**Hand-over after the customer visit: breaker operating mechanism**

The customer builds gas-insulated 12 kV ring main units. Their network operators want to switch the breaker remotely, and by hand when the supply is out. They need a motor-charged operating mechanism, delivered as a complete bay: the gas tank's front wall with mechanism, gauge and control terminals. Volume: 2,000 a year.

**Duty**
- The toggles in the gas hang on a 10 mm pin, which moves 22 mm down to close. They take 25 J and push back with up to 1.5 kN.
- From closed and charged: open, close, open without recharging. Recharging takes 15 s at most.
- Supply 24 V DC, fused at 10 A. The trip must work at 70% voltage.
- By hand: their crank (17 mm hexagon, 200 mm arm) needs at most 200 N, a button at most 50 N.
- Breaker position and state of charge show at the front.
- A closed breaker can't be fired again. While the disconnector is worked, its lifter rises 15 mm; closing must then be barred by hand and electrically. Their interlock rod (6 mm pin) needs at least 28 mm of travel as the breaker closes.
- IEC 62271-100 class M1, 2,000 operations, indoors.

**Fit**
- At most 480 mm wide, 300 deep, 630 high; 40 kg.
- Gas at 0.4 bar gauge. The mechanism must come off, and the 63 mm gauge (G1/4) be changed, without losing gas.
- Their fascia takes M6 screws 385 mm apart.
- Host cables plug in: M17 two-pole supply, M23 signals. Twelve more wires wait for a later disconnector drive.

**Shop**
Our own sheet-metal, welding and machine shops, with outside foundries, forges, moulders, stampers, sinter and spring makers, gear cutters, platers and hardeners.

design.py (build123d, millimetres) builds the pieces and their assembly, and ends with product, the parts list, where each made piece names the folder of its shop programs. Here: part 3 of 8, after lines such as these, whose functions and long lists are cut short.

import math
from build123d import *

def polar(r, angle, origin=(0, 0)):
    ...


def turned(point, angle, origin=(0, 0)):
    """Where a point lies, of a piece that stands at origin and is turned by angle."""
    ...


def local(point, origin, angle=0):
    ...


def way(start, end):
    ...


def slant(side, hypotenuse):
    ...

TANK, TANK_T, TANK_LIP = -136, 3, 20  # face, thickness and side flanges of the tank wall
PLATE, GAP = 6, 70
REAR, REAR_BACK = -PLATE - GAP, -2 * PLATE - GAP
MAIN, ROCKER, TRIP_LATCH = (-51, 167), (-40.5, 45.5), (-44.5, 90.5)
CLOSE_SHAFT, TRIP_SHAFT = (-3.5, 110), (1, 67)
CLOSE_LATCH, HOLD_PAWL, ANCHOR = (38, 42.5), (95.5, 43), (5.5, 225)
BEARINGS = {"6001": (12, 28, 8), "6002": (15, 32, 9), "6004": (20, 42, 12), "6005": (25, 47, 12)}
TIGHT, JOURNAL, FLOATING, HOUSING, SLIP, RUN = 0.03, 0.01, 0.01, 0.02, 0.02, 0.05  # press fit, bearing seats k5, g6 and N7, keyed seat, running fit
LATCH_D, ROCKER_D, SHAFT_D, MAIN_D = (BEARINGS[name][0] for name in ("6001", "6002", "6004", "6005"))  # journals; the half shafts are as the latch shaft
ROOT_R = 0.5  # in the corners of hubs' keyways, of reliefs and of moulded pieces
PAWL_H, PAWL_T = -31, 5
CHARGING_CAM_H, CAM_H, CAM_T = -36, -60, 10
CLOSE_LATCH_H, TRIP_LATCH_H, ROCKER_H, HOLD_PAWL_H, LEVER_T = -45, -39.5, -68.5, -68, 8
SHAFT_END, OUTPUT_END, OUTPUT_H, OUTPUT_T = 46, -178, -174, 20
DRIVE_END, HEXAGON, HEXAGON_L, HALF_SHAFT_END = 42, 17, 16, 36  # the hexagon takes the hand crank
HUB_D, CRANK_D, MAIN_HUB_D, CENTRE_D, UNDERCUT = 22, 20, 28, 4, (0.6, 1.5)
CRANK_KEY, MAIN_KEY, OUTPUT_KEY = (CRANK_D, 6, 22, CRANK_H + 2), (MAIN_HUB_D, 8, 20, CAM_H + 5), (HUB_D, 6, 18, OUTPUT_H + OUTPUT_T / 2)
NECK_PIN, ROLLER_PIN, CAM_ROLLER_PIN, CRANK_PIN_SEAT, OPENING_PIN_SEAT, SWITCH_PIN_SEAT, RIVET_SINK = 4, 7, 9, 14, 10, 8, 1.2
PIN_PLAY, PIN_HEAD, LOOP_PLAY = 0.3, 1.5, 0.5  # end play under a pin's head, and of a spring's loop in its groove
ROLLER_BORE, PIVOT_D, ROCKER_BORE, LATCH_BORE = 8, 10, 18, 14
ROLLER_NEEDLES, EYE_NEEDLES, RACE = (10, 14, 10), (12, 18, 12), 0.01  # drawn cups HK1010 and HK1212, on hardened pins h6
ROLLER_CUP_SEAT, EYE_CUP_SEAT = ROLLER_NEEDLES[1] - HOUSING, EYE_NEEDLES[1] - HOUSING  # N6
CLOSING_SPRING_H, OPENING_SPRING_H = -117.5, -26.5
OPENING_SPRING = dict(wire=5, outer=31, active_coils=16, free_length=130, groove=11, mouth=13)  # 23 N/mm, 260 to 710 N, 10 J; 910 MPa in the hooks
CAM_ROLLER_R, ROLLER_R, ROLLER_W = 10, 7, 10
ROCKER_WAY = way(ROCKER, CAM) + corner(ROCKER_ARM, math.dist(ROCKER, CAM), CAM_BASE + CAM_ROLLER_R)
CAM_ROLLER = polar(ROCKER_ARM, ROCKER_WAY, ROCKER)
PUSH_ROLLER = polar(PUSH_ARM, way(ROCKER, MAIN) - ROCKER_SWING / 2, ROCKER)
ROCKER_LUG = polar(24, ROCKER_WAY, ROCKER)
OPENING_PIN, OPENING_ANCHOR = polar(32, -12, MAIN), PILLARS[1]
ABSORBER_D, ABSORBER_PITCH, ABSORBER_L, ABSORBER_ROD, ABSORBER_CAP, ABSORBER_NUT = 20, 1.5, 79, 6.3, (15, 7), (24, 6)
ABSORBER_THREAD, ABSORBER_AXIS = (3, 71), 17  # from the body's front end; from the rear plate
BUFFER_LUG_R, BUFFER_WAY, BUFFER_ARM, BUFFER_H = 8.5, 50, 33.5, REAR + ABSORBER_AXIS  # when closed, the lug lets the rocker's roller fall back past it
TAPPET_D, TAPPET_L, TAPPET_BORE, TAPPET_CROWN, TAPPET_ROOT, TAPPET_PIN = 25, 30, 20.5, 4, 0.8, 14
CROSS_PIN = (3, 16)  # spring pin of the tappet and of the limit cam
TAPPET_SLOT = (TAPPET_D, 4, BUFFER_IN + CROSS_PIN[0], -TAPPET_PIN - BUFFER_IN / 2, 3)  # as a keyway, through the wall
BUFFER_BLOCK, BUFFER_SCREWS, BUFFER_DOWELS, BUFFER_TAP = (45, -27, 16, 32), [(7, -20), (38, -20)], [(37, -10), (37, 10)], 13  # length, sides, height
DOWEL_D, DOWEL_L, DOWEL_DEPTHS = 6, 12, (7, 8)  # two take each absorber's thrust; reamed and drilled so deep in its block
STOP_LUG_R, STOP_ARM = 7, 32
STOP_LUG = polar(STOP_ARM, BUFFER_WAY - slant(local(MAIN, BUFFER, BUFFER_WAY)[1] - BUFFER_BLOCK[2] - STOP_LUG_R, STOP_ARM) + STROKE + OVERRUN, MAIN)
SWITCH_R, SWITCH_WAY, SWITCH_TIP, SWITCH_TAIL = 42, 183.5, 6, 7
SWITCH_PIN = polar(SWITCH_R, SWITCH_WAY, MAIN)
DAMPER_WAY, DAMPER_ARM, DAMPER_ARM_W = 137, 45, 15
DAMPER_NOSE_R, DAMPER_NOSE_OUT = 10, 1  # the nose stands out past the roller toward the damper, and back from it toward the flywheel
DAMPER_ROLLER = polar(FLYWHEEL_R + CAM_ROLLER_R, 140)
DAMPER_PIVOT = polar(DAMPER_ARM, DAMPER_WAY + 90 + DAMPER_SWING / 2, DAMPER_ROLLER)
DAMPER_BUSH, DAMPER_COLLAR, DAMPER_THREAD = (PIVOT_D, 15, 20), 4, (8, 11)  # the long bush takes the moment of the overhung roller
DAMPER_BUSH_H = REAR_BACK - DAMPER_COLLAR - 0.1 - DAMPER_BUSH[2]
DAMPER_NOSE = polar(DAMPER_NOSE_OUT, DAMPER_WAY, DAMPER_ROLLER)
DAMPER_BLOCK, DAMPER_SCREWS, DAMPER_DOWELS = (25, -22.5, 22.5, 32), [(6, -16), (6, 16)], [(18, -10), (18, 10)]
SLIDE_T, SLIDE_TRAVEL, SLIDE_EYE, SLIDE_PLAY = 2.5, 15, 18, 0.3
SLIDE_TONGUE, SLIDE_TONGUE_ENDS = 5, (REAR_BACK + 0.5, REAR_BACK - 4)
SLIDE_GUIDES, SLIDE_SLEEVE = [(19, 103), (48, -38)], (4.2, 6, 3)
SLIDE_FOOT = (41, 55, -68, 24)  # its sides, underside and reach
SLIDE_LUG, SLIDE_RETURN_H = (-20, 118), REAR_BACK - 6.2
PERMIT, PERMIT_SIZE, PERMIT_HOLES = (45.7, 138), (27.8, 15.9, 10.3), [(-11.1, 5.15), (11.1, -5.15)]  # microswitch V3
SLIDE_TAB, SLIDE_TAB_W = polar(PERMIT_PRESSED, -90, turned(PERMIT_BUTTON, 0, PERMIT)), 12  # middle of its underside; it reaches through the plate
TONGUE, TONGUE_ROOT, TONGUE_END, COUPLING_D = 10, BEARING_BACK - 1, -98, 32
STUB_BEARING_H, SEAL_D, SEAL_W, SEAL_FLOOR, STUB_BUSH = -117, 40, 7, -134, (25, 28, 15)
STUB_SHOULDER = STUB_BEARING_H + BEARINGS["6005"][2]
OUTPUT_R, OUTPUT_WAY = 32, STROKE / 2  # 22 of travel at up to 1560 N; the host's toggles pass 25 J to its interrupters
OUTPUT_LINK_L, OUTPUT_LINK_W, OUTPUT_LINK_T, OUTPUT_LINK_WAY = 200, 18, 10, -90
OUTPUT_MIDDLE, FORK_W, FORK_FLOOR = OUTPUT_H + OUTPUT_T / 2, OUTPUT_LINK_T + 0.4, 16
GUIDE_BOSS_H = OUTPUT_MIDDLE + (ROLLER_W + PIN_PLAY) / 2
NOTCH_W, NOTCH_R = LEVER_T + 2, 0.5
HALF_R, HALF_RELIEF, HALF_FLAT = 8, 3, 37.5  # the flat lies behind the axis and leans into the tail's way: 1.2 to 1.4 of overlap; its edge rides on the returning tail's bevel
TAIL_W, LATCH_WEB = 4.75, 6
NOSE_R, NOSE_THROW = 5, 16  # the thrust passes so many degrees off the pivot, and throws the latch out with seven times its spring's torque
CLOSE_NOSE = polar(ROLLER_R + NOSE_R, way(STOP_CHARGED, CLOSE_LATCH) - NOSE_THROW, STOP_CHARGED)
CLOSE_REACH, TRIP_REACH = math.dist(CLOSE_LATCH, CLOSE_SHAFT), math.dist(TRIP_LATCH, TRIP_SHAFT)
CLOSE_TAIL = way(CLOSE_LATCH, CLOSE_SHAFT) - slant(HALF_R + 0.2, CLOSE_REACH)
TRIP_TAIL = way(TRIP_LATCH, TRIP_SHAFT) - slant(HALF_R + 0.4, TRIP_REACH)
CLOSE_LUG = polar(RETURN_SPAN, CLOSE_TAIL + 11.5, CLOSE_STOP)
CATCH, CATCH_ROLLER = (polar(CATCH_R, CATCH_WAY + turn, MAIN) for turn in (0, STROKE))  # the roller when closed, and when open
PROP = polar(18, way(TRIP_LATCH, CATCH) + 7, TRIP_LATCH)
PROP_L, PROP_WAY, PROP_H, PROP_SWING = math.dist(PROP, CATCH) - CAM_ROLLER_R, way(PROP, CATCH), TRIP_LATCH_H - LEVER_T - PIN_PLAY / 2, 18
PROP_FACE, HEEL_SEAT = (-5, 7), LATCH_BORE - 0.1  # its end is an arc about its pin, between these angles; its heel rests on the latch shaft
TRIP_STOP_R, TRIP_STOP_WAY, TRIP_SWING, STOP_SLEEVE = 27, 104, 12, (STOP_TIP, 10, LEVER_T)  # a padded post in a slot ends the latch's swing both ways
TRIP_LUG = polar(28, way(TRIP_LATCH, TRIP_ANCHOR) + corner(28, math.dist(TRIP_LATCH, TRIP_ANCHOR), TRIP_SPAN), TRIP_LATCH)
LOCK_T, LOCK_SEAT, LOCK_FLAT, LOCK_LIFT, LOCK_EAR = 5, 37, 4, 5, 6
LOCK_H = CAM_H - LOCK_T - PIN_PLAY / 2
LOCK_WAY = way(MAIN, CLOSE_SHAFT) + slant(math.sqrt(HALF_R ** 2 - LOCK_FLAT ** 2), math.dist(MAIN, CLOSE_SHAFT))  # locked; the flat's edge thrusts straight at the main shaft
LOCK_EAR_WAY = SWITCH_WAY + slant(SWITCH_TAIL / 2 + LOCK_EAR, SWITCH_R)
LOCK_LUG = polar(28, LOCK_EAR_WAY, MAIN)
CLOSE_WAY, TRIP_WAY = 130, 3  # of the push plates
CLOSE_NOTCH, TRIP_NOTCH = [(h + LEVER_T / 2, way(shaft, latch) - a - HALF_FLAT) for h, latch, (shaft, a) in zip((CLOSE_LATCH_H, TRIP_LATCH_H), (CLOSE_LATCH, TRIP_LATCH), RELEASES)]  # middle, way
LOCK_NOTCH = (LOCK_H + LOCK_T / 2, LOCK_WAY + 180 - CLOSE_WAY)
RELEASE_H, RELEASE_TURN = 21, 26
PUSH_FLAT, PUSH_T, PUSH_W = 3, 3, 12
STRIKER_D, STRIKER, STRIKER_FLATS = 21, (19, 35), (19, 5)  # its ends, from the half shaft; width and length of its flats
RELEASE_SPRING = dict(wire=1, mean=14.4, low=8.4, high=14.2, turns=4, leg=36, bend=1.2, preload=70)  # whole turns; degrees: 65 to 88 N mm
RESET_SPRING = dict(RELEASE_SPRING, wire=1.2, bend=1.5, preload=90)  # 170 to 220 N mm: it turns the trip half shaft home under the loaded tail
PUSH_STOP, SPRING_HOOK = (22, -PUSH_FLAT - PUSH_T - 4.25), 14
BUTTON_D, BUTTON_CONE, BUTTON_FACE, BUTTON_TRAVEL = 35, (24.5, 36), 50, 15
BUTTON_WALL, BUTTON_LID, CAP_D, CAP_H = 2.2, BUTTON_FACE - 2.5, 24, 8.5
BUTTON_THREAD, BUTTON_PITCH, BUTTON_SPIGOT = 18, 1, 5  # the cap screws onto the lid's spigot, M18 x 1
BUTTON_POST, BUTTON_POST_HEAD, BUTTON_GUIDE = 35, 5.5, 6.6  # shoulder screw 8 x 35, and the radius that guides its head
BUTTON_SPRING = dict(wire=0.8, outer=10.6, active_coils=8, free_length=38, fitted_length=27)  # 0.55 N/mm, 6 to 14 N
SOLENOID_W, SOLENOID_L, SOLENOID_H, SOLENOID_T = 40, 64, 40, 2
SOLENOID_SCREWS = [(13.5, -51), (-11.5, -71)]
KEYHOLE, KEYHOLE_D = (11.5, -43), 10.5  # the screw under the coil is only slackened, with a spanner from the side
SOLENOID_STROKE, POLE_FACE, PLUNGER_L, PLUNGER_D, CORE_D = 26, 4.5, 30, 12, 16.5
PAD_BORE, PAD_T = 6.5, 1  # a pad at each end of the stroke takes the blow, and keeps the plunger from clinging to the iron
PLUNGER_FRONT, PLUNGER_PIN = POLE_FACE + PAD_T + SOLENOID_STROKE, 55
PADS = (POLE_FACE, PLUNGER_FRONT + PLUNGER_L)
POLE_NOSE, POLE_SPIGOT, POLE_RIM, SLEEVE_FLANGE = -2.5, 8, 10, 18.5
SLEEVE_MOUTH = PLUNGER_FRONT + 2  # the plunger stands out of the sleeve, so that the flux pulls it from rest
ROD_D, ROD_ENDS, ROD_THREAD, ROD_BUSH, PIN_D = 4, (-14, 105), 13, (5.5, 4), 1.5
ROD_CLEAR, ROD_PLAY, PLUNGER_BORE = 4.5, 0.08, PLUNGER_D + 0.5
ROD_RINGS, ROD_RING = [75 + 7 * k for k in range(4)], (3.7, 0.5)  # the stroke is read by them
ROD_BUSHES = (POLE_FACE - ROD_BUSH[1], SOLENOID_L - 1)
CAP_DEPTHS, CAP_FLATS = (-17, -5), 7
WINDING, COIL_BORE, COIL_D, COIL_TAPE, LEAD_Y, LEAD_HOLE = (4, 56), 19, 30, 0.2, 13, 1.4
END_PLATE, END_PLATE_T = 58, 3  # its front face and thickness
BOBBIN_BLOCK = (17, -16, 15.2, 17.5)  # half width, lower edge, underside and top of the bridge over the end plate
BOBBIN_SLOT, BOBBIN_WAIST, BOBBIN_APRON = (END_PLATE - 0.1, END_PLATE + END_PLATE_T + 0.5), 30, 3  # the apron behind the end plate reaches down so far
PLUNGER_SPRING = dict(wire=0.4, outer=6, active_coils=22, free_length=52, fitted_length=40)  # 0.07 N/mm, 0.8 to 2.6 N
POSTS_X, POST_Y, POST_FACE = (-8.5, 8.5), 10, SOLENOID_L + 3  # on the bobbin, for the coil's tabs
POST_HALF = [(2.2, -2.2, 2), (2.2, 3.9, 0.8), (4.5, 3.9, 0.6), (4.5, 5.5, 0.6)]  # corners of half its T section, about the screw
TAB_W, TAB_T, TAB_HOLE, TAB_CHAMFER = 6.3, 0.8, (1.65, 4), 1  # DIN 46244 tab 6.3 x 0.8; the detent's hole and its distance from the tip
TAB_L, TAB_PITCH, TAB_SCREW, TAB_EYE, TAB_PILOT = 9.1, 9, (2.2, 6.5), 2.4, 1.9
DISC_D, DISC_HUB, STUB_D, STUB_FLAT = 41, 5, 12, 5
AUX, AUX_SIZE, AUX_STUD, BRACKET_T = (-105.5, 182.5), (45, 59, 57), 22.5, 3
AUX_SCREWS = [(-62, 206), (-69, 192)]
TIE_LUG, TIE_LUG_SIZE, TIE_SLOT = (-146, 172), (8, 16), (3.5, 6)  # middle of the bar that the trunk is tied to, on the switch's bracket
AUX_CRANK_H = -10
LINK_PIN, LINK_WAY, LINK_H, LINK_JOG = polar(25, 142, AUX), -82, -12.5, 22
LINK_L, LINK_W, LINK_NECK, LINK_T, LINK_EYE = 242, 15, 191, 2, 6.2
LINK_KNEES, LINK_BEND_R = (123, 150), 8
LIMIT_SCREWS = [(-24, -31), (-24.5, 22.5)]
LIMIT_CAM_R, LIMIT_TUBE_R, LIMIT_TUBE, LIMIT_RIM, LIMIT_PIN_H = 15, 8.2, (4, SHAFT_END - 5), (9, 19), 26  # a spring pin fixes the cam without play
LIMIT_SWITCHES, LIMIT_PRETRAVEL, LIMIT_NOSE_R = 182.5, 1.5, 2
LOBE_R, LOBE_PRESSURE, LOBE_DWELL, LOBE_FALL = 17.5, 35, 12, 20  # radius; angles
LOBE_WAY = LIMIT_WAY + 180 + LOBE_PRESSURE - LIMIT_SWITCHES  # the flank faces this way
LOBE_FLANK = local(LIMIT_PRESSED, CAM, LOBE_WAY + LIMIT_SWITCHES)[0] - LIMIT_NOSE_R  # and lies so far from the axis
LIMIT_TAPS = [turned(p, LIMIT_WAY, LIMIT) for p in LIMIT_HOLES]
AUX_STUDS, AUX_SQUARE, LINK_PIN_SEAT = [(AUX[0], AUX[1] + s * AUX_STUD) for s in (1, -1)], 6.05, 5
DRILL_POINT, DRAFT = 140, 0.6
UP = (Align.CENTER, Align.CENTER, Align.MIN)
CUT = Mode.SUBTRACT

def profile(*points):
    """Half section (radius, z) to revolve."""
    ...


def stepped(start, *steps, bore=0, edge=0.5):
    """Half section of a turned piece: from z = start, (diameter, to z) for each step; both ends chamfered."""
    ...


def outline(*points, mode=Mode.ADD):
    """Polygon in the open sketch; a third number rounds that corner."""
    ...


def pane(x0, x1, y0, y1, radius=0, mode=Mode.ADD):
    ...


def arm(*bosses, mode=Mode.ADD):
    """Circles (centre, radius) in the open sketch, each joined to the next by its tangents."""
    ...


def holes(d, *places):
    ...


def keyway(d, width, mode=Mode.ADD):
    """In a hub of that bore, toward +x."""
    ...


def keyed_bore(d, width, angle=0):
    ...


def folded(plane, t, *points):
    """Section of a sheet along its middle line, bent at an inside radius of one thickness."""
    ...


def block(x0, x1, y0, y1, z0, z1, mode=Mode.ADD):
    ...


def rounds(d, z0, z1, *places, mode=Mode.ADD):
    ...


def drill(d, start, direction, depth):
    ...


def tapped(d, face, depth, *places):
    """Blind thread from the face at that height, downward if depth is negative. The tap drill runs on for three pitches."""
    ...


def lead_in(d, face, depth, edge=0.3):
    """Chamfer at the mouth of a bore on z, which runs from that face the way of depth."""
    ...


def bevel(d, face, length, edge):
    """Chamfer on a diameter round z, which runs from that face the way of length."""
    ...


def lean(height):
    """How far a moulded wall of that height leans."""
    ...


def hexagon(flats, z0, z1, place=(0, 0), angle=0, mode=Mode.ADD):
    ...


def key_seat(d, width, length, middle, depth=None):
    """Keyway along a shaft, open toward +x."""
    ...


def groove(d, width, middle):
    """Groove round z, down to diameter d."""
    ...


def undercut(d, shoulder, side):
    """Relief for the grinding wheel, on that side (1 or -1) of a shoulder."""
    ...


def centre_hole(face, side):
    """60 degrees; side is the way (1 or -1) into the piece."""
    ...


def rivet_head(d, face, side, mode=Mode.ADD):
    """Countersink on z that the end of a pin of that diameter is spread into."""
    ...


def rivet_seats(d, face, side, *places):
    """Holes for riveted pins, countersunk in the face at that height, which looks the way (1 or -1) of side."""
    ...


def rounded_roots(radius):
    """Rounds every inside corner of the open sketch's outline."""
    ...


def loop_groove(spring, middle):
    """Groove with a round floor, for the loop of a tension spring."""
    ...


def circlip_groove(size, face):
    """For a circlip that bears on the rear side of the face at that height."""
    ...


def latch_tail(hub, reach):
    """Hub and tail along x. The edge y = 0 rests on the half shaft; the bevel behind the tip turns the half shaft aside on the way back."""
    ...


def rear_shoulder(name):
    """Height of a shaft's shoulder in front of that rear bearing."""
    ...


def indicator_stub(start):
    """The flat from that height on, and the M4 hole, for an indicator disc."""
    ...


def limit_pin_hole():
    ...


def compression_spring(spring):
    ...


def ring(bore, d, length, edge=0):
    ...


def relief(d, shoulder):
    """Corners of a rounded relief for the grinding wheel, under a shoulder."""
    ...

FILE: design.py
def headed_pin(seat, grip, d, width, head, play=RUN):
    """Hardened and ground. z = 0 is the shoulder; the seat below it is pressed in."""
    foot, race, under, edge = (seat + TIGHT) / 2, (d - play) / 2, width + PIN_PLAY, 0.3
    top = under + PIN_HEAD
    with BuildPart() as pin:
        with BuildSketch(Plane.XZ):
            outline((0, -grip), (foot - edge, -grip), (foot, edge - grip), *relief(2 * foot, 0), (race, 0), *relief(2 * race, under), (head / 2, under), (head / 2, top - edge), (head / 2 - edge, top), (0, top))
        revolve(axis=Axis.Z)
    return pin.part


def roller(bore, radius):
    with BuildPart() as part:
        revolve(stepped(0, (2 * radius, ROLLER_W), bore=bore, edge=0.3), Axis.Z)
        lead_in(bore, 0, ROOT_R, ROOT_R)
        lead_in(bore, ROLLER_W, -ROOT_R, ROOT_R)
    return part.part


def make_cam_roller():
    """Runs on needles: on the closing cam, on the main crank's flank, and on the prop."""
    return roller(ROLLER_CUP_SEAT, CAM_ROLLER_R)


def riveted_pin(grip, d, width, play=RUN):
    """A headed pin whose soft end is riveted flush in its lever."""
    with BuildPart() as pin:
        add(headed_pin(CAM_ROLLER_PIN, grip, d, width, 13, play))
        rivet_head(CAM_ROLLER_PIN, -grip, 1)
    return pin.part


def make_cam_roller_pin():
    return riveted_pin(LEVER_T, ROLLER_NEEDLES[0], ROLLER_W, RACE)


def make_catch_pin():
    return riveted_pin(CAM_T, ROLLER_NEEDLES[0], ROLLER_W, RACE)


def make_prop_pin():
    return riveted_pin(LEVER_T, PIVOT_D, LEVER_T)


def make_roller():
    return roller(ROLLER_BORE, ROLLER_R)


def make_roller_pin():
    return headed_pin(ROLLER_PIN, LEVER_T, ROLLER_BORE, ROLLER_W, 11)


def make_pawl_pin():
    return headed_pin(ROLLER_PIN, 12, ROLLER_BORE, PAWL_T, 11)


def make_rocker_shaft():
    front, rear = -BEARINGS["6002"][2], rear_shoulder("6002")
    with BuildPart() as shaft:
        revolve(stepped(0, (ROCKER_D + JOURNAL, front), (18, -45), (22, ROCKER_H + LEVER_T), (ROCKER_BORE + TIGHT, rear), (ROCKER_D - FLOATING, REAR_BACK)), Axis.Z)
        undercut(ROCKER_D, front, 1)
        undercut(ROCKER_D, rear, -1)
    return shaft.part


def make_rocker():
    """Its short arm rides on the closing cam; the long one reaches round the trip latch's shaft and pushes the main crank."""
    foot, tip = local(CAM_ROLLER, ROCKER), local(PUSH_ROLLER, ROCKER)
    with BuildPart() as rocker:
        with BuildSketch():
            arm((foot, 9.5), (polar(36, ROCKER_WAY - 3), 11), ((0, 0), 17), (polar(46, 122), 10), (polar(68, 108), 10), (tip, 9))
            rounded_roots(8)
            holes(ROCKER_BORE, (0, 0))
            holes(NECK_PIN, local(ROCKER_LUG, ROCKER))
        extrude(amount=LEVER_T)
        rivet_seats(CAM_ROLLER_PIN, 0, -1, foot, tip)
    return rocker.part


def make_main_shaft():
    front, rear = -BEARINGS["6005"][2], rear_shoulder("6005")
    with BuildPart() as shaft:
        revolve(stepped(SHAFT_END, (STUB_D - RUN, 1), (MAIN_D + JOURNAL, front), (31.5, CAM_H + CAM_T), (MAIN_HUB_D - SLIP, rear), (MAIN_D - FLOATING, TONGUE_END), edge=1), Axis.Z)
        indicator_stub(SHAFT_END - DISC_HUB)
        undercut(MAIN_D, front, 1)
        undercut(MAIN_D, rear, -1)
        key_seat(*MAIN_KEY)
        for side in (1, -1):
            block(side * (TONGUE - RUN) / 2, side * MAIN_D, -MAIN_D, MAIN_D, TONGUE_END, TONGUE_ROOT, CUT)
        centre_hole(TONGUE_END, 1)
    return shaft.part


def make_stub_shaft():
    """Its slotted head takes the main shaft's tongue; the seals run on its ground shank."""
    face, shoulder = TONGUE_ROOT - 1, OUTPUT_H + OUTPUT_T
    with BuildPart() as shaft:
        revolve(stepped(face, (COUPLING_D, STUB_SHOULDER), (MAIN_D - SLIP, shoulder), (HUB_D - SLIP, OUTPUT_END), edge=1), Axis.Z)
        block(-TONGUE / 2, TONGUE / 2, -COUPLING_D, COUPLING_D, TONGUE_END - 1, face, CUT)
        undercut(MAIN_D, STUB_SHOULDER, -1)
        circlip_groove(MAIN_D, STUB_BEARING_H)
        bevel(MAIN_D, shoulder, 2, 0.6)  # leads the seals' lips on
        key_seat(*OUTPUT_KEY)
        circlip_groove(HUB_D, OUTPUT_H)
        centre_hole(OUTPUT_END, 1)
    return shaft.part


def make_main_crank():
    """One straight flank for the rocker's roller; lugs for the catch roller, the opening spring and buffer, the closing stop and the switch pin."""
    flank = way(MAIN, PUSH_ROLLER)
    with BuildPart() as crank:
        with BuildSketch():
            Circle(22)
            arm(*[(turned((x, -7 - CAM_ROLLER_R), flank), 7) for x in (14, 53)])
            for place, radius in ((CATCH_ROLLER, 10), (OPENING_PIN, BUFFER_LUG_R), (STOP_LUG, STOP_LUG_R), (SWITCH_PIN, 8)):
                arm(((0, 0), 14), (local(place, MAIN), radius))
            rounded_roots(3.5)
            keyed_bore(MAIN_HUB_D, 8, 90)
            holes(SWITCH_PIN_SEAT, local(SWITCH_PIN, MAIN))
        extrude(amount=CAM_T)
        rivet_seats(OPENING_PIN_SEAT, 0, -1, local(OPENING_PIN, MAIN))
        rivet_seats(CAM_ROLLER_PIN, 0, -1, local(CATCH_ROLLER, MAIN))
    return crank.part


def make_crank_spacer():
    """Pressed on, it keeps the main crank on its seat; the close lock turns on it."""
    with BuildPart() as spacer:
        revolve(stepped(CAM_H, (LOCK_SEAT - 0.25, LOCK_H - PIN_PLAY / 2), (41, REAR + 4.5), (31.5, rear_shoulder("6005")), bore=MAIN_HUB_D - SLIP - TIGHT, edge=0.3), Axis.Z)
        with BuildSketch(Plane.XY.offset(CAM_H)):
            keyway(*MAIN_KEY[:2])
        extrude(amount=REAR - CAM_H, mode=CUT)
    return spacer.part


def make_opening_pin():
    """Pressed into the main crank and riveted flush."""
    with BuildPart() as pin:
        revolve(stepped(CAM_H, (OPENING_PIN_SEAT + TIGHT, CAM_H + CAM_T), (14, OPENING_SPRING_H + 5)), Axis.Z)
        rivet_head(OPENING_PIN_SEAT, CAM_H, 1)
        loop_groove(OPENING_SPRING, OPENING_SPRING_H)
    return pin.part

def make_switch_pin():
    with BuildPart() as pin:
        revolve(stepped(LOCK_H, (SWITCH_TAIL, CAM_H), (SWITCH_PIN_SEAT + TIGHT, CAM_H + CAM_T), (10, AUX_CRANK_H - 1), (SWITCH_TIP, AUX_CRANK_H + 3.5)), Axis.Z)
    return pin.part


def make_output_crank():
    """Keyed on the stub shaft behind the tank wall; its fork lies along x."""
    with BuildPart() as crank:
        with BuildSketch():
            arm(((0, 0), 19), ((OUTPUT_R, 0), 10))
            keyed_bore(*OUTPUT_KEY[:2], 90 - OUTPUT_WAY)
            holes(PIVOT_D, (OUTPUT_R, 0))
        extrude(amount=OUTPUT_T)
        block(FORK_FLOOR, 2 * OUTPUT_R, -20, 20, (OUTPUT_T - FORK_W) / 2, (OUTPUT_T + FORK_W) / 2, CUT)
    return crank.part


def make_output_pin():
    under, face = OUTPUT_H - PIN_PLAY / 2, OUTPUT_H + OUTPUT_T
    with BuildPart() as pin:
        revolve(stepped(face + 2, (14, face), (PIVOT_D - RUN, under - 3)), Axis.Z)
        circlip_groove(PIVOT_D, under)
    return pin.part


def make_output_link():
    """Drops 22 as the breaker closes. Its lower eye takes the 10 mm pin of the host's toggles, which work the three interrupters."""
    eyes = (0, 0), (OUTPUT_LINK_L, 0)
    with BuildPart() as link:
        with BuildSketch():
            arm(*[(eye, OUTPUT_LINK_W / 2) for eye in eyes])
            holes(PIVOT_D, *eyes)
        extrude(amount=OUTPUT_LINK_T)
    return link.part


def make_guide_boss():
    """Welded behind the tank wall; its roller keeps the output link on its line."""
    with BuildPart() as boss:
        revolve(stepped(0, (12, TANK - TANK_T - GUIDE_BOSS_H), bore=ROLLER_PIN), Axis.Z)
    return boss.part


def absorber_block(sizes, screws, dowels):
    """Stands on the rear plate; the absorber's M20 x 1.5 runs along x."""
    (length, left, right, high), (reamed, drilled), core = sizes, DOWEL_DEPTHS, DOWEL_D / 2 - 0.1
    tip = drilled + core / math.tan(math.radians(DRILL_POINT / 2))
    with BuildPart() as holder:
        block(0, length, left, right, 0, high)
        drill(ABSORBER_D, (0, 0, ABSORBER_AXIS), (1, 0, 0), length)
        tapped(6, 0, BUFFER_TAP, *screws)
        seat = revolve(profile((0, 0), (DOWEL_D / 2, 0), (DOWEL_D / 2, reamed), (core, reamed), (core, drilled), (0, tip)), Axis.Z, mode=Mode.PRIVATE)
        with Locations(*dowels):
            add(seat, mode=CUT)
    return holder.part


def make_buffer_block():
    """Guides the tappet; the floor of its bore is the stop of the open breaker."""
    with BuildPart() as holder:
        add(absorber_block(BUFFER_BLOCK, BUFFER_SCREWS, BUFFER_DOWELS))
        drill(TAPPET_D, (0, 0, ABSORBER_AXIS), (1, 0, 0), TAPPET_L)
        drill(CROSS_PIN[0], (TAPPET_PIN, 0, ABSORBER_AXIS), (0, -1, 0), -BUFFER_BLOCK[1])
    return holder.part


def make_buffer_tappet():
    """A cup over the buffer's nose, which keeps side load off its rod; z = 0 is its face. The hollow pin in its slot holds it in the block and vents it."""
    with BuildPart() as tappet:
        revolve(stepped(0, (TAPPET_D - RUN, -TAPPET_L), edge=0.3), Axis.Z)
        rounds(TAPPET_BORE, -TAPPET_L, -TAPPET_CROWN, mode=CUT)
        fillet([edge for edge in tappet.edges().filter_by(GeomType.CIRCLE) if edge.is_interior], TAPPET_ROOT)
        key_seat(*TAPPET_SLOT)
    return tappet.part


def make_damper_block():
    return absorber_block(DAMPER_BLOCK, DAMPER_SCREWS, DAMPER_DOWELS)


def make_damper_lever():
    """Carries the roller that rides on the flywheel; its nose bears on the damper's cap, and its waist clears the flywheel's rim."""
    nose = local(DAMPER_NOSE, DAMPER_PIVOT, way(DAMPER_PIVOT, DAMPER_ROLLER))
    with BuildPart() as lever:
        with BuildSketch():
            Circle(DAMPER_BUSH[1] / 2 + LATCH_WEB)
            arm(((0, 0), DAMPER_ARM_W / 2), (nose, DAMPER_ARM_W / 2))
            with Locations(nose):
                Circle(DAMPER_NOSE_R)
            rounded_roots(8)
            holes(DAMPER_BUSH[1], (0, 0))
        extrude(amount=LEVER_T)
        rivet_seats(CAM_ROLLER_PIN, 0, -1, (DAMPER_ARM, 0))
    return lever.part


def make_damper_pivot():
    """Its spigot stands in a reamed hole of the rear plate, and a nut draws its collar down."""
    (d, length), collar = DAMPER_THREAD, REAR_BACK - DAMPER_COLLAR
    with BuildPart() as pivot:
        revolve(stepped(REAR + length, (d, REAR - 0.5), (PIVOT_D - SLIP, REAR_BACK), (20, collar), (PIVOT_D - RUN, DAMPER_BUSH_H - 2.6)), Axis.Z)
        circlip_groove(PIVOT_D, DAMPER_BUSH_H - 0.1)
    return pivot.part


def make_interlock_slide():
    """z = 0 lies on the back of the rear plate. The tab at its head is bent toward the operator, the foot toward the tank."""
    (left, right, sole, reach), (x, under), t = SLIDE_FOOT, SLIDE_TAB, SLIDE_T
    near, far, top, low, half = x - SLIDE_TAB_W / 2, x + SLIDE_TAB_W / 2, under - 2 * t, sole + 3 * t, (SLIDE_TONGUE + SLIDE_PLAY) / 2
    with BuildPart() as bar:
        with BuildSketch() as face:
            outline((left, low), (right, low), (right, -28, 8), (46, -14, 8), (46, 56, 8), (27, 80, 8), (27, 111, 6), (far, 130, 8), (far, top),
                    (near, top), (near, 137, 4), (25, 125, 8), (-26, 125, 6), (-26, 111, 6), (-12, 94, 8), (-12, 82, 4), (9, 82, 6), (32, 52, 8), (32, -17, 8), (left, -31, 8))
            with Locations(CLOSE_SHAFT):
                Circle(SLIDE_EYE / 2, mode=CUT)
                pane(-half, half, 0, -SLIDE_TRAVEL - LATCH_D / 2 - 1, 1, CUT)
            fillet(face.vertices().sort_by_distance((*polar(SLIDE_EYE / 2, -90, CLOSE_SHAFT), 0))[:2], 1)
            r = (SLIDE_SLEEVE[1] + SLIDE_PLAY) / 2
            for guide, short in zip(SLIDE_GUIDES, (SLIDE_PLAY / 2, -SLIDE_PLAY / 2)):  # the upper slot ends the travel
                arm((polar(short, -90, guide), r), (polar(SLIDE_TRAVEL - short, -90, guide), r), mode=CUT)
            holes(NECK_PIN, SLIDE_LUG)
        extrude(amount=-t)
        extrude(folded(Plane.YZ.offset(near), t, (top, -t / 2), (under + t / 2, -t / 2), (under + t / 2, PLATE + PERMIT_SIZE[2])), SLIDE_TAB_W)
        extrude(folded(Plane.YZ.offset(left), t, (low, -t / 2), (sole + t / 2, -t / 2), (sole + t / 2, -reach)), right - left)
    return bar.part


def make_closing_latch():
    lug = local(CLOSE_LUG, CLOSE_LATCH, CLOSE_TAIL)
    with BuildPart() as latch:
        with BuildSketch():
            latch_tail(PIVOT_D + 2 * LATCH_WEB, CLOSE_REACH)
            arm(((0, 0), 9), (local(CLOSE_NOSE, CLOSE_LATCH, CLOSE_TAIL), NOSE_R))
            with Locations(lug):
                Circle(5)
            rounded_roots(4)
            holes(PIVOT_D, (0, 0))
            holes(NECK_PIN, lug)
        extrude(amount=LEVER_T)
    return latch.part


def make_trip_latch():
    """x lies along its tail. It carries the prop's pin, and its slot goes round the padded stop."""
    hinge, slot = local(PROP, TRIP_LATCH, TRIP_TAIL), [polar(TRIP_STOP_R, TRIP_STOP_WAY - TRIP_TAIL - turn) for turn in (0.5, TRIP_SWING - 0.5)]
    room = STOP_SLEEVE[1] / 2 + TRIP_STOP_R * math.radians(0.5)
    with BuildPart() as latch:
        with BuildSketch():
            latch_tail(LATCH_BORE + 2 * LATCH_WEB, TRIP_REACH)
            arm(((0, 0), 12), (hinge, 9), *[(end, room + 3.5) for end in slot], ((0, 0), 9))
            rounded_roots(4)
            arm(*[(end, room) for end in slot], mode=CUT)
            holes(LATCH_BORE, (0, 0))
        extrude(amount=LEVER_T)
        rivet_seats(CAM_ROLLER_PIN, LEVER_T, 1, hinge)
    return latch.part


def make_trip_prop():
    """x points at the latched roller. Its hollow flank clears the roller when open; the short arm carries the spring and the heel."""
    (first, last), lug, shaft = PROP_FACE, local(TRIP_LUG, PROP, PROP_WAY), local(TRIP_LATCH, PROP, PROP_WAY)
    heel = polar(HEEL_SEAT / 2 + 4, way(shaft, (0, 0)) - 70, shaft)
    with BuildPart() as prop:
        with BuildSketch() as shape:
            with BuildLine():
                Polyline(polar(PROP_L, last), (25, 9.5), (0, 8), (0, -7), (22, 1), (28, 1), polar(PROP_L, first))
                CenterArc((0, 0), PROP_L, first, last - first)
            make_face()
            for place, radius in ((polar(PROP_L, first), 0.5), (polar(PROP_L, last), 2), ((25, 9.5), 15), ((22, 1), 11), ((28, 1), 11)):
                fillet(shape.vertices().sort_by_distance((*place, 0))[0], radius)
            Circle(9)
            arm(((0, 0), 6), (lug, 4), (heel, 4))
            outline(polar(10, way((0, 0), lug)), heel, lug)
            rounded_roots(2.2)
            holes(PIVOT_D, (0, 0))
            holes(NECK_PIN, lug)
        extrude(amount=LEVER_T)
    return prop.part


def make_close_lock():
    """x runs to its nose; the finger beyond it lands on the closing half shaft. The switch pin bears on the ear."""
    x, y = local(CLOSE_SHAFT, MAIN, LOCK_WAY)
    nose, finger, angle = x - LOCK_FLAT - 0.3, y + HALF_R, LOCK_WAY + LOCK_LIFT
    ear = polar(SWITCH_R + 2, LOCK_EAR_WAY - angle)
    with BuildPart() as lock:
        with BuildSketch():
            Circle(LOCK_SEAT / 2 + 5)
            outline((0, -6), (nose, -4.5, 0.5), (nose, finger, 0.5), (x + 3, finger, 1), (x + 3, 6, 2), (0, 8))
            arm(((0, 0), LOCK_EAR), (ear, LOCK_EAR))
            holes(LOCK_SEAT, (0, 0))
            holes(NECK_PIN, local(LOCK_LUG, MAIN, angle))
        extrude(amount=LOCK_T)
    return lock.part


def journal_reliefs():
    """For a shaft between two bearings 6001."""
    undercut(LATCH_D, -BEARINGS["6001"][2], 1)
    undercut(LATCH_D, rear_shoulder("6001"), -1)


def make_latch_shaft():
    with BuildPart() as shaft:
        revolve(stepped(0, (LATCH_D + JOURNAL, -8), (16, TRIP_LATCH_H + LEVER_T), (LATCH_BORE + TIGHT, TRIP_LATCH_H), (HEEL_SEAT, rear_shoulder("6001")), (LATCH_D - FLOATING, REAR_BACK)), Axis.Z)
        journal_reliefs()
    return shaft.part


def half_shaft(notch_h, notch_way, end=REAR_BACK):
    """Cut past its axis where the latch's tail passes; x lies along the push plate."""
    with BuildPart() as shaft:
        revolve(stepped(HALF_SHAFT_END, (10, 14), (LATCH_D - SLIP, 0), (LATCH_D + JOURNAL, -8), (2 * HALF_R, rear_shoulder("6001")), (LATCH_D - FLOATING, end)), Axis.Z)
        journal_reliefs()
        with BuildSketch(Plane.XZ.rotated((0, 0, notch_way))):
            pane(-HALF_RELIEF, 10, notch_h - NOTCH_W / 2, notch_h + NOTCH_W / 2, NOTCH_R)
        extrude(amount=10, both=True, mode=CUT)
        block(-6, 6, -PUSH_FLAT, -6, RELEASE_H - PUSH_W / 2 - 0.1, RELEASE_H + PUSH_W / 2 + 0.1, CUT)
        drill(5, (0, -6, RELEASE_H), (0, 1, 0), 12)  # M5
    return shaft.part


def make_closing_half_shaft():
    with BuildPart() as shaft:
        add(half_shaft(*CLOSE_NOTCH, SLIDE_TONGUE_ENDS[1]))
        with Locations(Rot(0, 0, -CLOSE_WAY)):
            for side in (1, -1):
                block(side * SLIDE_TONGUE / 2, side * LATCH_D, -LATCH_D, LATCH_D, *SLIDE_TONGUE_ENDS, CUT)  # tongue for the interlock slide
        with BuildSketch(Plane.XZ.rotated((0, 0, LOCK_NOTCH[1]))):
            pane(LOCK_FLAT, 10, LOCK_NOTCH[0] - NOTCH_W / 2, LOCK_NOTCH[0] + NOTCH_W / 2, NOTCH_R)  # for the close lock
        extrude(amount=10, both=True, mode=CUT)
    return shaft.part


def make_trip_half_shaft():
    return half_shaft(*TRIP_NOTCH)


# ================================================================ releases
def make_push_plate():
    with BuildPart() as plate:
        with BuildSketch():
            pane(-5.5, 42, -PUSH_W / 2, PUSH_W / 2, 2)
            holes(5.3, (0, 0))
        extrude(amount=PUSH_T)
    return plate.part


def make_striker():
    """The button's cone pushes it aside."""
    length = STRIKER[1] - STRIKER[0]
    with BuildPart() as striker:
        revolve(stepped(0, (STRIKER_D, length), bore=5, edge=0.8), Axis.Z)  # M5
        for side in (1, -1):
            block(-11, 11, side * STRIKER_FLATS[0] / 2, side * 12, length - STRIKER_FLATS[1], length, CUT)
    return striker.part


def release_spring_legs(spring):
    """The ways of the straight leg and of the hooked one, and the hook's points."""
    r, high, wire = spring["mean"] / 2, spring["high"], spring["wire"]
    x, y, top = SPRING_HOOK, wire / 2 - PUSH_FLAT, RELEASE_H + PUSH_W / 2 + spring["bend"]
    fixed, moving = way((0, 0), PUSH_STOP) - slant(r + 2.5 + wire / 2, math.hypot(*PUSH_STOP)), way((0, 0), (x, y)) + slant(r, math.hypot(x, y))
    return fixed, moving, [(*polar(r, moving - 90), high), (x, y, high), (x, y, top), (x, y - 5.5, top)]


def release_spring(sizes):
    """Torsion spring, its coils as a plain ring: one leg over the push plate, one on its stop screw."""
    wire, mean, low, high = (sizes[size] for size in ("wire", "mean", "low", "high"))
    leg, _, hook = release_spring_legs(sizes)
    with BuildPart() as spring:
        revolve(stepped(low - 0.6 * wire, (mean + 1.2 * wire, high + 0.6 * wire), bore=mean - 1.2 * wire, edge=0), Axis.Z)
        with Locations(Plane((*polar(mean / 2, leg + 90), low), z_dir=(*polar(1, leg), 0))):
            Cylinder(wire / 2, sizes["leg"], align=UP)
        with BuildLine() as path:
            FilletPolyline(*hook, radius=sizes["bend"])
        with BuildSketch(Plane(path.line @ 0, z_dir=path.line % 0)):
            Circle(wire / 2)
        sweep(path=path.line)
    return spring.part


def make_release_spring():
    return release_spring(RELEASE_SPRING)


def make_reset_spring():
    return release_spring(RESET_SPRING)


def make_button_cone():
    """A shell, open toward its lid. The hub slides on the shoulder screw and seats the spring; six ribs guide the screw's head up to the lid"""
    (foot, rim), r, seat, w = BUTTON_CONE, BUTTON_D / 2, BUTTON_SPRING["fitted_length"], BUTTON_WALL
    with BuildPart() as cone:
        with BuildSketch(Plane.XZ):
            outline((5.9, foot), (9.4, foot), (r - 0.2, rim), (r, BUTTON_LID), (r - w, BUTTON_LID, ROOT_R), (r - w - 0.2, rim + 0.7, 1), (8.9, seat + 1.5, 0.8), (6.5, seat + 1.5, 0.8), (6.3, BUTTON_POST),
                    (4.1 + lean(BUTTON_POST - seat), BUTTON_POST), (4.1, seat), (5.8, seat, ROOT_R))
        revolve(axis=Axis.Z)
        with BuildSketch(Plane.XZ) as web:
            outline((6.2, seat + 1), (9.6, seat + 1), (r - 1, rim + 0.5), (r - 1, BUTTON_LID - 4), (13, BUTTON_LID - 4), (11, BUTTON_LID - 0.2),
                    (BUTTON_GUIDE + lean(BUTTON_LID - BUTTON_POST), BUTTON_LID - 0.2), (BUTTON_GUIDE, BUTTON_POST), (6.2, BUTTON_POST))
        with BuildSketch(Plane.YZ) as taper:
            outline((-0.75, seat), (0.75, seat), (0.5, BUTTON_LID), (-0.5, BUTTON_LID))
        rib = extrude(web.sketch, 1, both=True, mode=Mode.PRIVATE) & extrude(taper.sketch, r, mode=Mode.PRIVATE)
        with PolarLocations(0, 6):
            add(rib)
        flanks = [face for face in cone.faces().filter_by(GeomType.PLANE) if abs(face.normal_at().Z) < 0.02]
        fillet([edge for face in flanks for edge in face.edges() if edge.geom_type != GeomType.LINE], 0.3)
    return cone.part


def make_button_lid():
    """Welded into the cone. A funnel leads the screw's head from the ribs into its bore; its threaded spigot takes the cap."""
    r, inside, spigot, top = BUTTON_D / 2, BUTTON_D / 2 - BUTTON_WALL - 0.1, BUTTON_THREAD / 2, BUTTON_FACE + BUTTON_SPIGOT
    with BuildPart() as lid:
        with BuildSketch(Plane.XZ):
            outline((BUTTON_GUIDE + 0.15, BUTTON_LID + 2), (BUTTON_GUIDE + 0.7, BUTTON_LID), (inside - 1.5, BUTTON_LID, 0.6), (inside - 1.4, BUTTON_LID - 2), (inside - 0.1, BUTTON_LID - 2), (inside, BUTTON_LID, ROOT_R), (r, BUTTON_LID), (r - 0.05, BUTTON_FACE - 2 * lean(r - spigot), 1.5),
                    (spigot, BUTTON_FACE, 0.5), (spigot, top - 0.5), (spigot - 0.5, top), (BUTTON_GUIDE + 0.05, top))
        revolve(axis=Axis.Z)
    return lid.part


def make_button_cap():
    """Its floor meets the shoulder screw's head at the end of the travel."""
    r, bore, floor = CAP_D / 2, BUTTON_THREAD / 2, BUTTON_POST + BUTTON_POST_HEAD + BUTTON_TRAVEL - BUTTON_FACE
    with BuildPart() as cap:
        with BuildSketch(Plane.XZ):
            outline((bore + 0.5, 0), (r, 0), (r - 0.2, CAP_H, 1.2), (0, CAP_H), (0, floor), (bore, floor, 0.5), (bore, 0.5))
        revolve(axis=Axis.Z)
    return cap.part


def button_thread(male):
    foot = BUTTON_FACE if male else 0
    return thread(male, BUTTON_THREAD, BUTTON_PITCH, (0, 0, foot), (0, 0, foot + BUTTON_SPIGOT))


def make_button_spring():
    return compression_spring(BUTTON_SPRING)


def make_solenoid_frame():
    """Base, front wall and two cheeks folded back from it."""
    t, side = SOLENOID_T, SOLENOID_W / 2
    with BuildPart() as frame:
        extrude(folded(Plane.YZ.offset(2 * t - side), t, (-10, t / 2), (-t / 2, t / 2), (-t / 2, SOLENOID_H)), SOLENOID_W - 4 * t)
        extrude(folded(Plane.XY.offset(SOLENOID_H - 16), t, (t / 2 - side, -SOLENOID_L), (t / 2 - side, -t / 2), (side - t / 2, -t / 2), (side - t / 2, -SOLENOID_L)), 16)
        with BuildSketch():
            outline((side, -8), (-side, -8), (-side, -77, 4), (-4, -77, 4), (-4, -SOLENOID_L, 2), (side, -SOLENOID_L, 3))
            holes(5.5, SOLENOID_SCREWS[1])
            arm((SOLENOID_SCREWS[0], 2.75), (KEYHOLE, 2.75), mode=CUT)
            holes(KEYHOLE_D, KEYHOLE)
        extrude(amount=t)
        drill(POLE_SPIGOT, (0, 0, RELEASE_H), (0, -1, 0), t)
    return frame.part


def make_solenoid_end_plate():
    """Closes the flux path between the cheeks and the base; drawn about the plunger's axis"""
    side = SOLENOID_W / 2 - SOLENOID_T
    with BuildPart() as plate:
        with BuildSketch():
            pane(-side, side, SOLENOID_T - RELEASE_H, 14, 1)
            for x in POSTS_X:
                arm(((x, POST_Y), 2.5), ((x, 16), 2.5), mode=CUT)  # room for the coil's lead and the tab's screw
            holes(CORE_D, (0, 0))
        extrude(amount=END_PLATE_T)
    return plate.part


def make_bobbin():
    """z runs back from the front wall's face, y toward the operator; the mould parts at y = 0. The rear block straddles the end plate and carries the tabs."""
    (first, last), front, flange = WINDING, SOLENOID_T + 0.2, COIL_D / 2 + 0.5
    (side, low, bridge, high), gap, apron, posts = BOBBIN_BLOCK, BOBBIN_SLOT, BOBBIN_APRON, [(x, POST_Y) for x in POSTS_X]
    with BuildPart() as bobbin:
        with BuildSketch(Plane.YZ):
            outline((0, front), (flange, front + lean(flange)), (flange, first - lean(flange)), (0, first), (-flange, first - lean(flange)), (-flange, front + lean(flange)))
        extrude(amount=flange, both=True)
        rounds(2 * flange, 0, first, mode=Mode.INTERSECT)
        rounds(COIL_BORE, front + 0.5, last + 1)
        with BuildSketch(Plane.YZ) as walls:
            outline((0, last), (high, last + lean(high)), (high, SOLENOID_L), (apron, SOLENOID_L), (apron, gap[1] + lean(bridge - apron)), (bridge, gap[1], ROOT_R), (bridge, gap[0], ROOT_R),
                    (low, gap[0] - lean(bridge - low)), (low, last + lean(-low)))
        with BuildSketch() as sides:
            outline((side, 0), (side - lean(high), high, 1), (lean(high) - side, high, 1), (-side, 0), (lean(-low) - side, low, 2), (side - lean(-low), low, 2))
        add(extrude(walls.sketch, side, both=True, mode=Mode.PRIVATE) & extrude(sides.sketch, SOLENOID_L, mode=Mode.PRIVATE))
        with BuildSketch(Plane.XY.offset(SOLENOID_L)) as feet:
            for x in POSTS_X:
                outline(*[(x + hand * aside, POST_Y + y, radius) for hand in (1, -1) for aside, y, radius in POST_HALF[::hand]])
        extrude(feet.sketch, POST_FACE - SOLENOID_L)
        fillet([edge for wire in bobbin.faces().filter_by(Plane.XY).sort_by_distance((0, POST_Y, SOLENOID_L))[0].inner_wires() for edge in wire.edges()], ROOT_R)
        rounds(TAB_PILOT, END_PLATE + END_PLATE_T, POST_FACE, *posts, mode=CUT)
        with Locations(*[(x, LEAD_Y, last) for x in POSTS_X]):
            Cone(LEAD_HOLE / 2 - lean(POST_FACE - last), LEAD_HOLE / 2, POST_FACE - last, align=UP, mode=CUT)
        bore, waist = CORE_D / 2, BOBBIN_WAIST
        revolve(profile((0, 0), (bore + lean(waist), 0), (bore, waist), (bore + lean(END_PLATE - waist), END_PLATE), (0, END_PLATE)), Axis.Z, mode=CUT)
        rounds(SLEEVE_FLANGE + 0.5, END_PLATE + END_PLATE_T, POST_FACE, mode=CUT)
        fillet(bobbin.faces().filter_by(GeomType.CYLINDER).sort_by(SortBy.AREA)[-1].edges().filter_by(GeomType.ELLIPSE), ROOT_R)
    return bobbin.part


def make_coil():
    length = WINDING[1] - WINDING[0]
    with BuildPart() as coil:
        revolve(stepped(0, (COIL_D - 2 * COIL_TAPE, length), bore=COIL_BORE, edge=0), Axis.Z)
        lead_in(COIL_BORE, 0, ROOT_R, ROOT_R)
        lead_in(COIL_BORE, length, -ROOT_R, ROOT_R)
    return coil.part


def make_coil_tape():
    return ring(COIL_D - 2 * COIL_TAPE, COIL_D, WINDING[1] - WINDING[0])


def make_coil_terminal():
    """Two tabs 6.3 on one web: the front one takes the control wire, the rear one the suppressor."""
    leg, side, (hole, from_tip) = TAB_PITCH / 2, TAB_W / 2, TAB_HOLE
    with BuildPart() as tab:
        extrude(folded(Plane.YZ.offset(-side), TAB_T, (-leg, TAB_L), (-leg, TAB_T / 2), (leg, TAB_T / 2), (leg, TAB_L)), TAB_W)
        chamfer(tab.edges().filter_by(Axis.Y).group_by(Axis.Z)[-1], TAB_CHAMFER)
        drill(hole, (0, -TAB_PITCH, TAB_L - from_tip), (0, 1, 0), 2 * TAB_PITCH)
        rounds(TAB_EYE, 0, TAB_T, mode=CUT)
    return tab.part


def make_pole():
    """Its shoulder takes the plunger's blow; the tapered rim pulls hardest while the half shaft turns."""
    r, spigot, rim = (CORE_D - 0.1) / 2, (POLE_SPIGOT + TIGHT) / 2, PLUNGER_BORE / 2
    with BuildPart() as pole:
        revolve(profile((ROD_CLEAR / 2, POLE_NOSE), (spigot - 0.4, POLE_NOSE), (spigot, POLE_NOSE + 1), (spigot, SOLENOID_T), (r - 0.3, SOLENOID_T), (r, SOLENOID_T + 0.3), (r, POLE_RIM - 3), (rim + 0.5, POLE_RIM),
                        (rim, POLE_RIM), (rim, POLE_FACE), (ROD_CLEAR / 2, POLE_FACE)), Axis.Z)
        rounds(ROD_BUSH[0], ROD_BUSHES[0], POLE_FACE, mode=CUT)
    return pole.part


def make_plunger_sleeve():
    """Leads the flux from the end plate to the plunger; its floor carries the rear pad."""
    r, seat, bore, flange = (CORE_D - 0.2) / 2, (CORE_D - RUN) / 2, PLUNGER_BORE / 2, END_PLATE + END_PLATE_T
    floor, end = PADS[1] + PAD_T, ROD_BUSHES[1] + ROD_BUSH[1]
    with BuildPart() as sleeve:
        revolve(profile((bore, SLEEVE_MOUTH), (r - 0.15, SLEEVE_MOUTH), (r, SLEEVE_MOUTH + 1), (r, END_PLATE - 0.5), (seat, END_PLATE), (seat, flange), (SLEEVE_FLANGE / 2, flange), (SLEEVE_FLANGE / 2, SOLENOID_L - 0.3),
                        (SLEEVE_FLANGE / 2 - 0.3, SOLENOID_L), (4, SOLENOID_L), (4, end - 0.3), (3.7, end), (ROD_CLEAR / 2, end), (ROD_CLEAR / 2, floor), (bore, floor)), Axis.Z)
        rounds(ROD_BUSH[0], ROD_BUSHES[1], end, mode=CUT)
    return sleeve.part


def make_plunger():
    with BuildPart() as plunger:
        revolve(stepped(PLUNGER_FRONT, (PLUNGER_D, PLUNGER_FRONT + PLUNGER_L), bore=ROD_D), Axis.Z)
        rounds(PAD_BORE, PLUNGER_FRONT, POLE_FACE + PLUNGER_SPRING["fitted_length"], mode=CUT)  # room for the spring
        drill(PIN_D, (0, PLUNGER_D / 2, PLUNGER_PIN), (0, -1, 0), PLUNGER_D)
    return plunger.part


def make_plunger_rod():
    with BuildPart() as rod:
        revolve(stepped(ROD_ENDS[0], (ROD_D, ROD_ENDS[0] + ROD_THREAD + 2), (ROD_D - ROD_PLAY, ROD_ENDS[1])), Axis.Z)  # M4 at the front
        drill(PIN_D, (0, ROD_D / 2, PLUNGER_PIN), (0, -1, 0), ROD_D)
        for depth in ROD_RINGS:
            groove(*ROD_RING, depth)
    return rod.part

def make_plunger_spring():
    return compression_spring(PLUNGER_SPRING)


def make_plunger_cap():
    length = CAP_DEPTHS[1] - CAP_DEPTHS[0]
    with BuildPart() as cap:
        hexagon(CAP_FLATS, 0, length)
        revolve(stepped(0, (8.4, length), bore=ROD_D, edge=0.8), Axis.Z, mode=Mode.INTERSECT)  # M4
        lead_in(ROD_D, length, -0.3)
    return cap.part


# ================================================================ indicators and switch drives
def d_section(height, beyond):
    """Section of a shaft's stub with its flat, so much larger all round."""
    with BuildSketch(Plane.XY.offset(height)) as section:
        Circle(STUB_D / 2 + beyond)
        pane(STUB_FLAT + beyond, STUB_D, -STUB_D, STUB_D, mode=CUT)
    return section.sketch


def d_bore(start, depth):
    """Bore for that stub, from that height on; it widens by its draft."""
    extrude(d_section(start, 0.05), depth, taper=-DRAFT, mode=CUT)


def make_indicator_disc():
    r = DISC_D / 2
    with BuildPart() as disc:
        with BuildSketch(Plane.XZ):
            outline((0, 0.5), (r - 2.1, 0.5, 0.8), (r - 2, -1), (r, -1), (r - 0.1, 4, 0.8), (0, 4))
        revolve(axis=Axis.Z)
        extrude(d_section(1, 1.9), -1 - DISC_HUB, taper=DRAFT)
        fillet(disc.faces().filter_by(Plane.XY).sort_by_distance((r / 2, 0, 0.5))[0].inner_wires()[0].edges(), 0.8)
        d_bore(0, -DISC_HUB)
        fillet(disc.faces().filter_by(Plane.XY).sort_by_distance((0, 0, 0))[0].edges().filter_by(GeomType.CIRCLE), ROOT_R)
        with Locations((0, 0, 4)):
            CounterSinkHole(2.25, 4.2, counter_sink_angle=90)  # ISO 7046 M4
        with Locations((9, 0, 7.6)):
            Sphere(4, mode=CUT)  # position mark
    return disc.part


def make_limit_cam(drilled=True):
    """Its lobe meets the limit switch when the spring is charged; the rim stands on a web round the tube"""
    (foot, top), (low, high), tube, root = LIMIT_TUBE, LIMIT_RIM, LIMIT_TUBE_R, LIMIT_CAM_R - 1
    start, crest = (LOBE_WAY - 90 + slant(LOBE_FLANK, r) for r in (root, LOBE_R))
    with BuildPart() as cam:
        with BuildSketch(Plane.XY.offset(low)):
            Circle(LIMIT_CAM_R)
            outline(polar(root, start), (*polar(LOBE_R, crest), ROOT_R), (*polar(LOBE_R, crest - LOBE_DWELL), 3), polar(root, crest - LOBE_DWELL - LOBE_FALL))
            rounded_roots(LIMIT_NOSE_R + 0.5)
        extrude(amount=high - low, taper=DRAFT)
        with BuildSketch(Plane.XY.offset(low + 2.2)):
            Circle(LIMIT_CAM_R - 2)
            with Locations(polar(LOBE_R - 5.4, crest - LOBE_DWELL / 2 - 2)):
                Circle(3)
            rounded_roots(2)
        extrude(amount=high - low, taper=-DRAFT, mode=CUT)
        revolve(profile((0, foot), (tube - 0.1, foot), (tube, low), (tube - lean(top - low), top), (0, top)), Axis.Z)
        fillet([edge for edge in cam.edges().filter_by(Plane.XY) if edge.is_interior], ROOT_R)
        for end in LIMIT_TUBE:
            d_bore(high, end - high)
        if drilled:
            limit_pin_hole()
    return cam.part


def make_limit_bracket():
    with BuildPart() as bracket:
        with BuildSketch():
            outline((-15, -37, 4), (-18, -19), (-23.5, 0), (-20, 21), (-26, 28), (-42, 22, 4), (-32, -40.5, 4))
            with Locations(LIMIT_SCREWS[1]):
                Circle(7.6)
            holes(6.6, *LIMIT_SCREWS)
            holes(3, *LIMIT_TAPS)  # M3
        extrude(amount=BRACKET_T)
    return bracket.part


def make_switch_bracket():
    (x, up), (bar, high) = TIE_LUG, TIE_LUG_SIZE
    with BuildPart() as bracket:
        with BuildSketch():
            outline((-126, 149, 3), (-77, 149, 2), (-77, 180, 5), (-53, 195, 3), (-53, 213, 2), (-126, 213, 3))
            pane(x - bar / 2, AUX[0], up - high / 2, up + high / 2, 2)  # tie lug
            pane(x + bar / 2, x + bar / 2 + TIE_SLOT[0], up - TIE_SLOT[1] / 2, up + TIE_SLOT[1] / 2, 1, CUT)
            holes(5.5, *AUX_SCREWS, *AUX_STUDS)
            holes(12, AUX)
        extrude(amount=BRACKET_T)
    return bracket.part


def make_switch_crank():
    """The main crank's pin drives its fork both ways; the flat link hangs on its other arm"""
    spot, slot = (lambda x, y: turned((x, y), way(AUX, SWITCH_PIN))), SWITCH_TIP / 2 + 0.1
    with BuildPart() as crank:
        with BuildSketch():
            arm(((0, 0), 9), (local(LINK_PIN, AUX), 5.5))
            outline(spot(0, -8.5), (*spot(28, -8.5), 3), (*spot(28, 8.5), 3), spot(0, 8.5))
            arm((spot(13.5, 0), slot), (spot(30, 0), slot), mode=CUT)
            Rectangle(AUX_SQUARE, AUX_SQUARE, mode=CUT)
            holes(LINK_PIN_SEAT, local(LINK_PIN, AUX))
        extrude(amount=BRACKET_T)
    return crank.part


def make_link_pin():
    under = AUX_CRANK_H - LINK_H + PIN_PLAY / 2
    with BuildPart() as pin:
        revolve(stepped(-BRACKET_T, (LINK_PIN_SEAT + TIGHT, 0), (LINK_EYE - 0.25, under), (10, under + PIN_HEAD), edge=0.3), Axis.Z)
    return pin.part


def link_line(z, start, end):
    """Along the link at z above its rear face, over both knees."""
    slope = way((LINK_KNEES[0], 0), (LINK_KNEES[1], -LINK_JOG))
    shift = (z - LINK_T / 2) * math.tan(math.radians(-slope / 2))
    return [(start, z), (LINK_KNEES[0] + shift, z, LINK_BEND_R + z), (LINK_KNEES[1] + shift, z - LINK_JOG, LINK_BEND_R + LINK_T - z), (end, z - LINK_JOG)]


def link_side(z, reach, width):
    """What lies between that line and the height reach."""
    with BuildSketch(Plane.XZ, mode=Mode.PRIVATE) as side:
        outline((-20, reach), *link_line(z, -20, LINK_L + 10), (LINK_L + 10, reach))
    return extrude(side.sketch, width / 2, both=True, mode=Mode.PRIVATE)
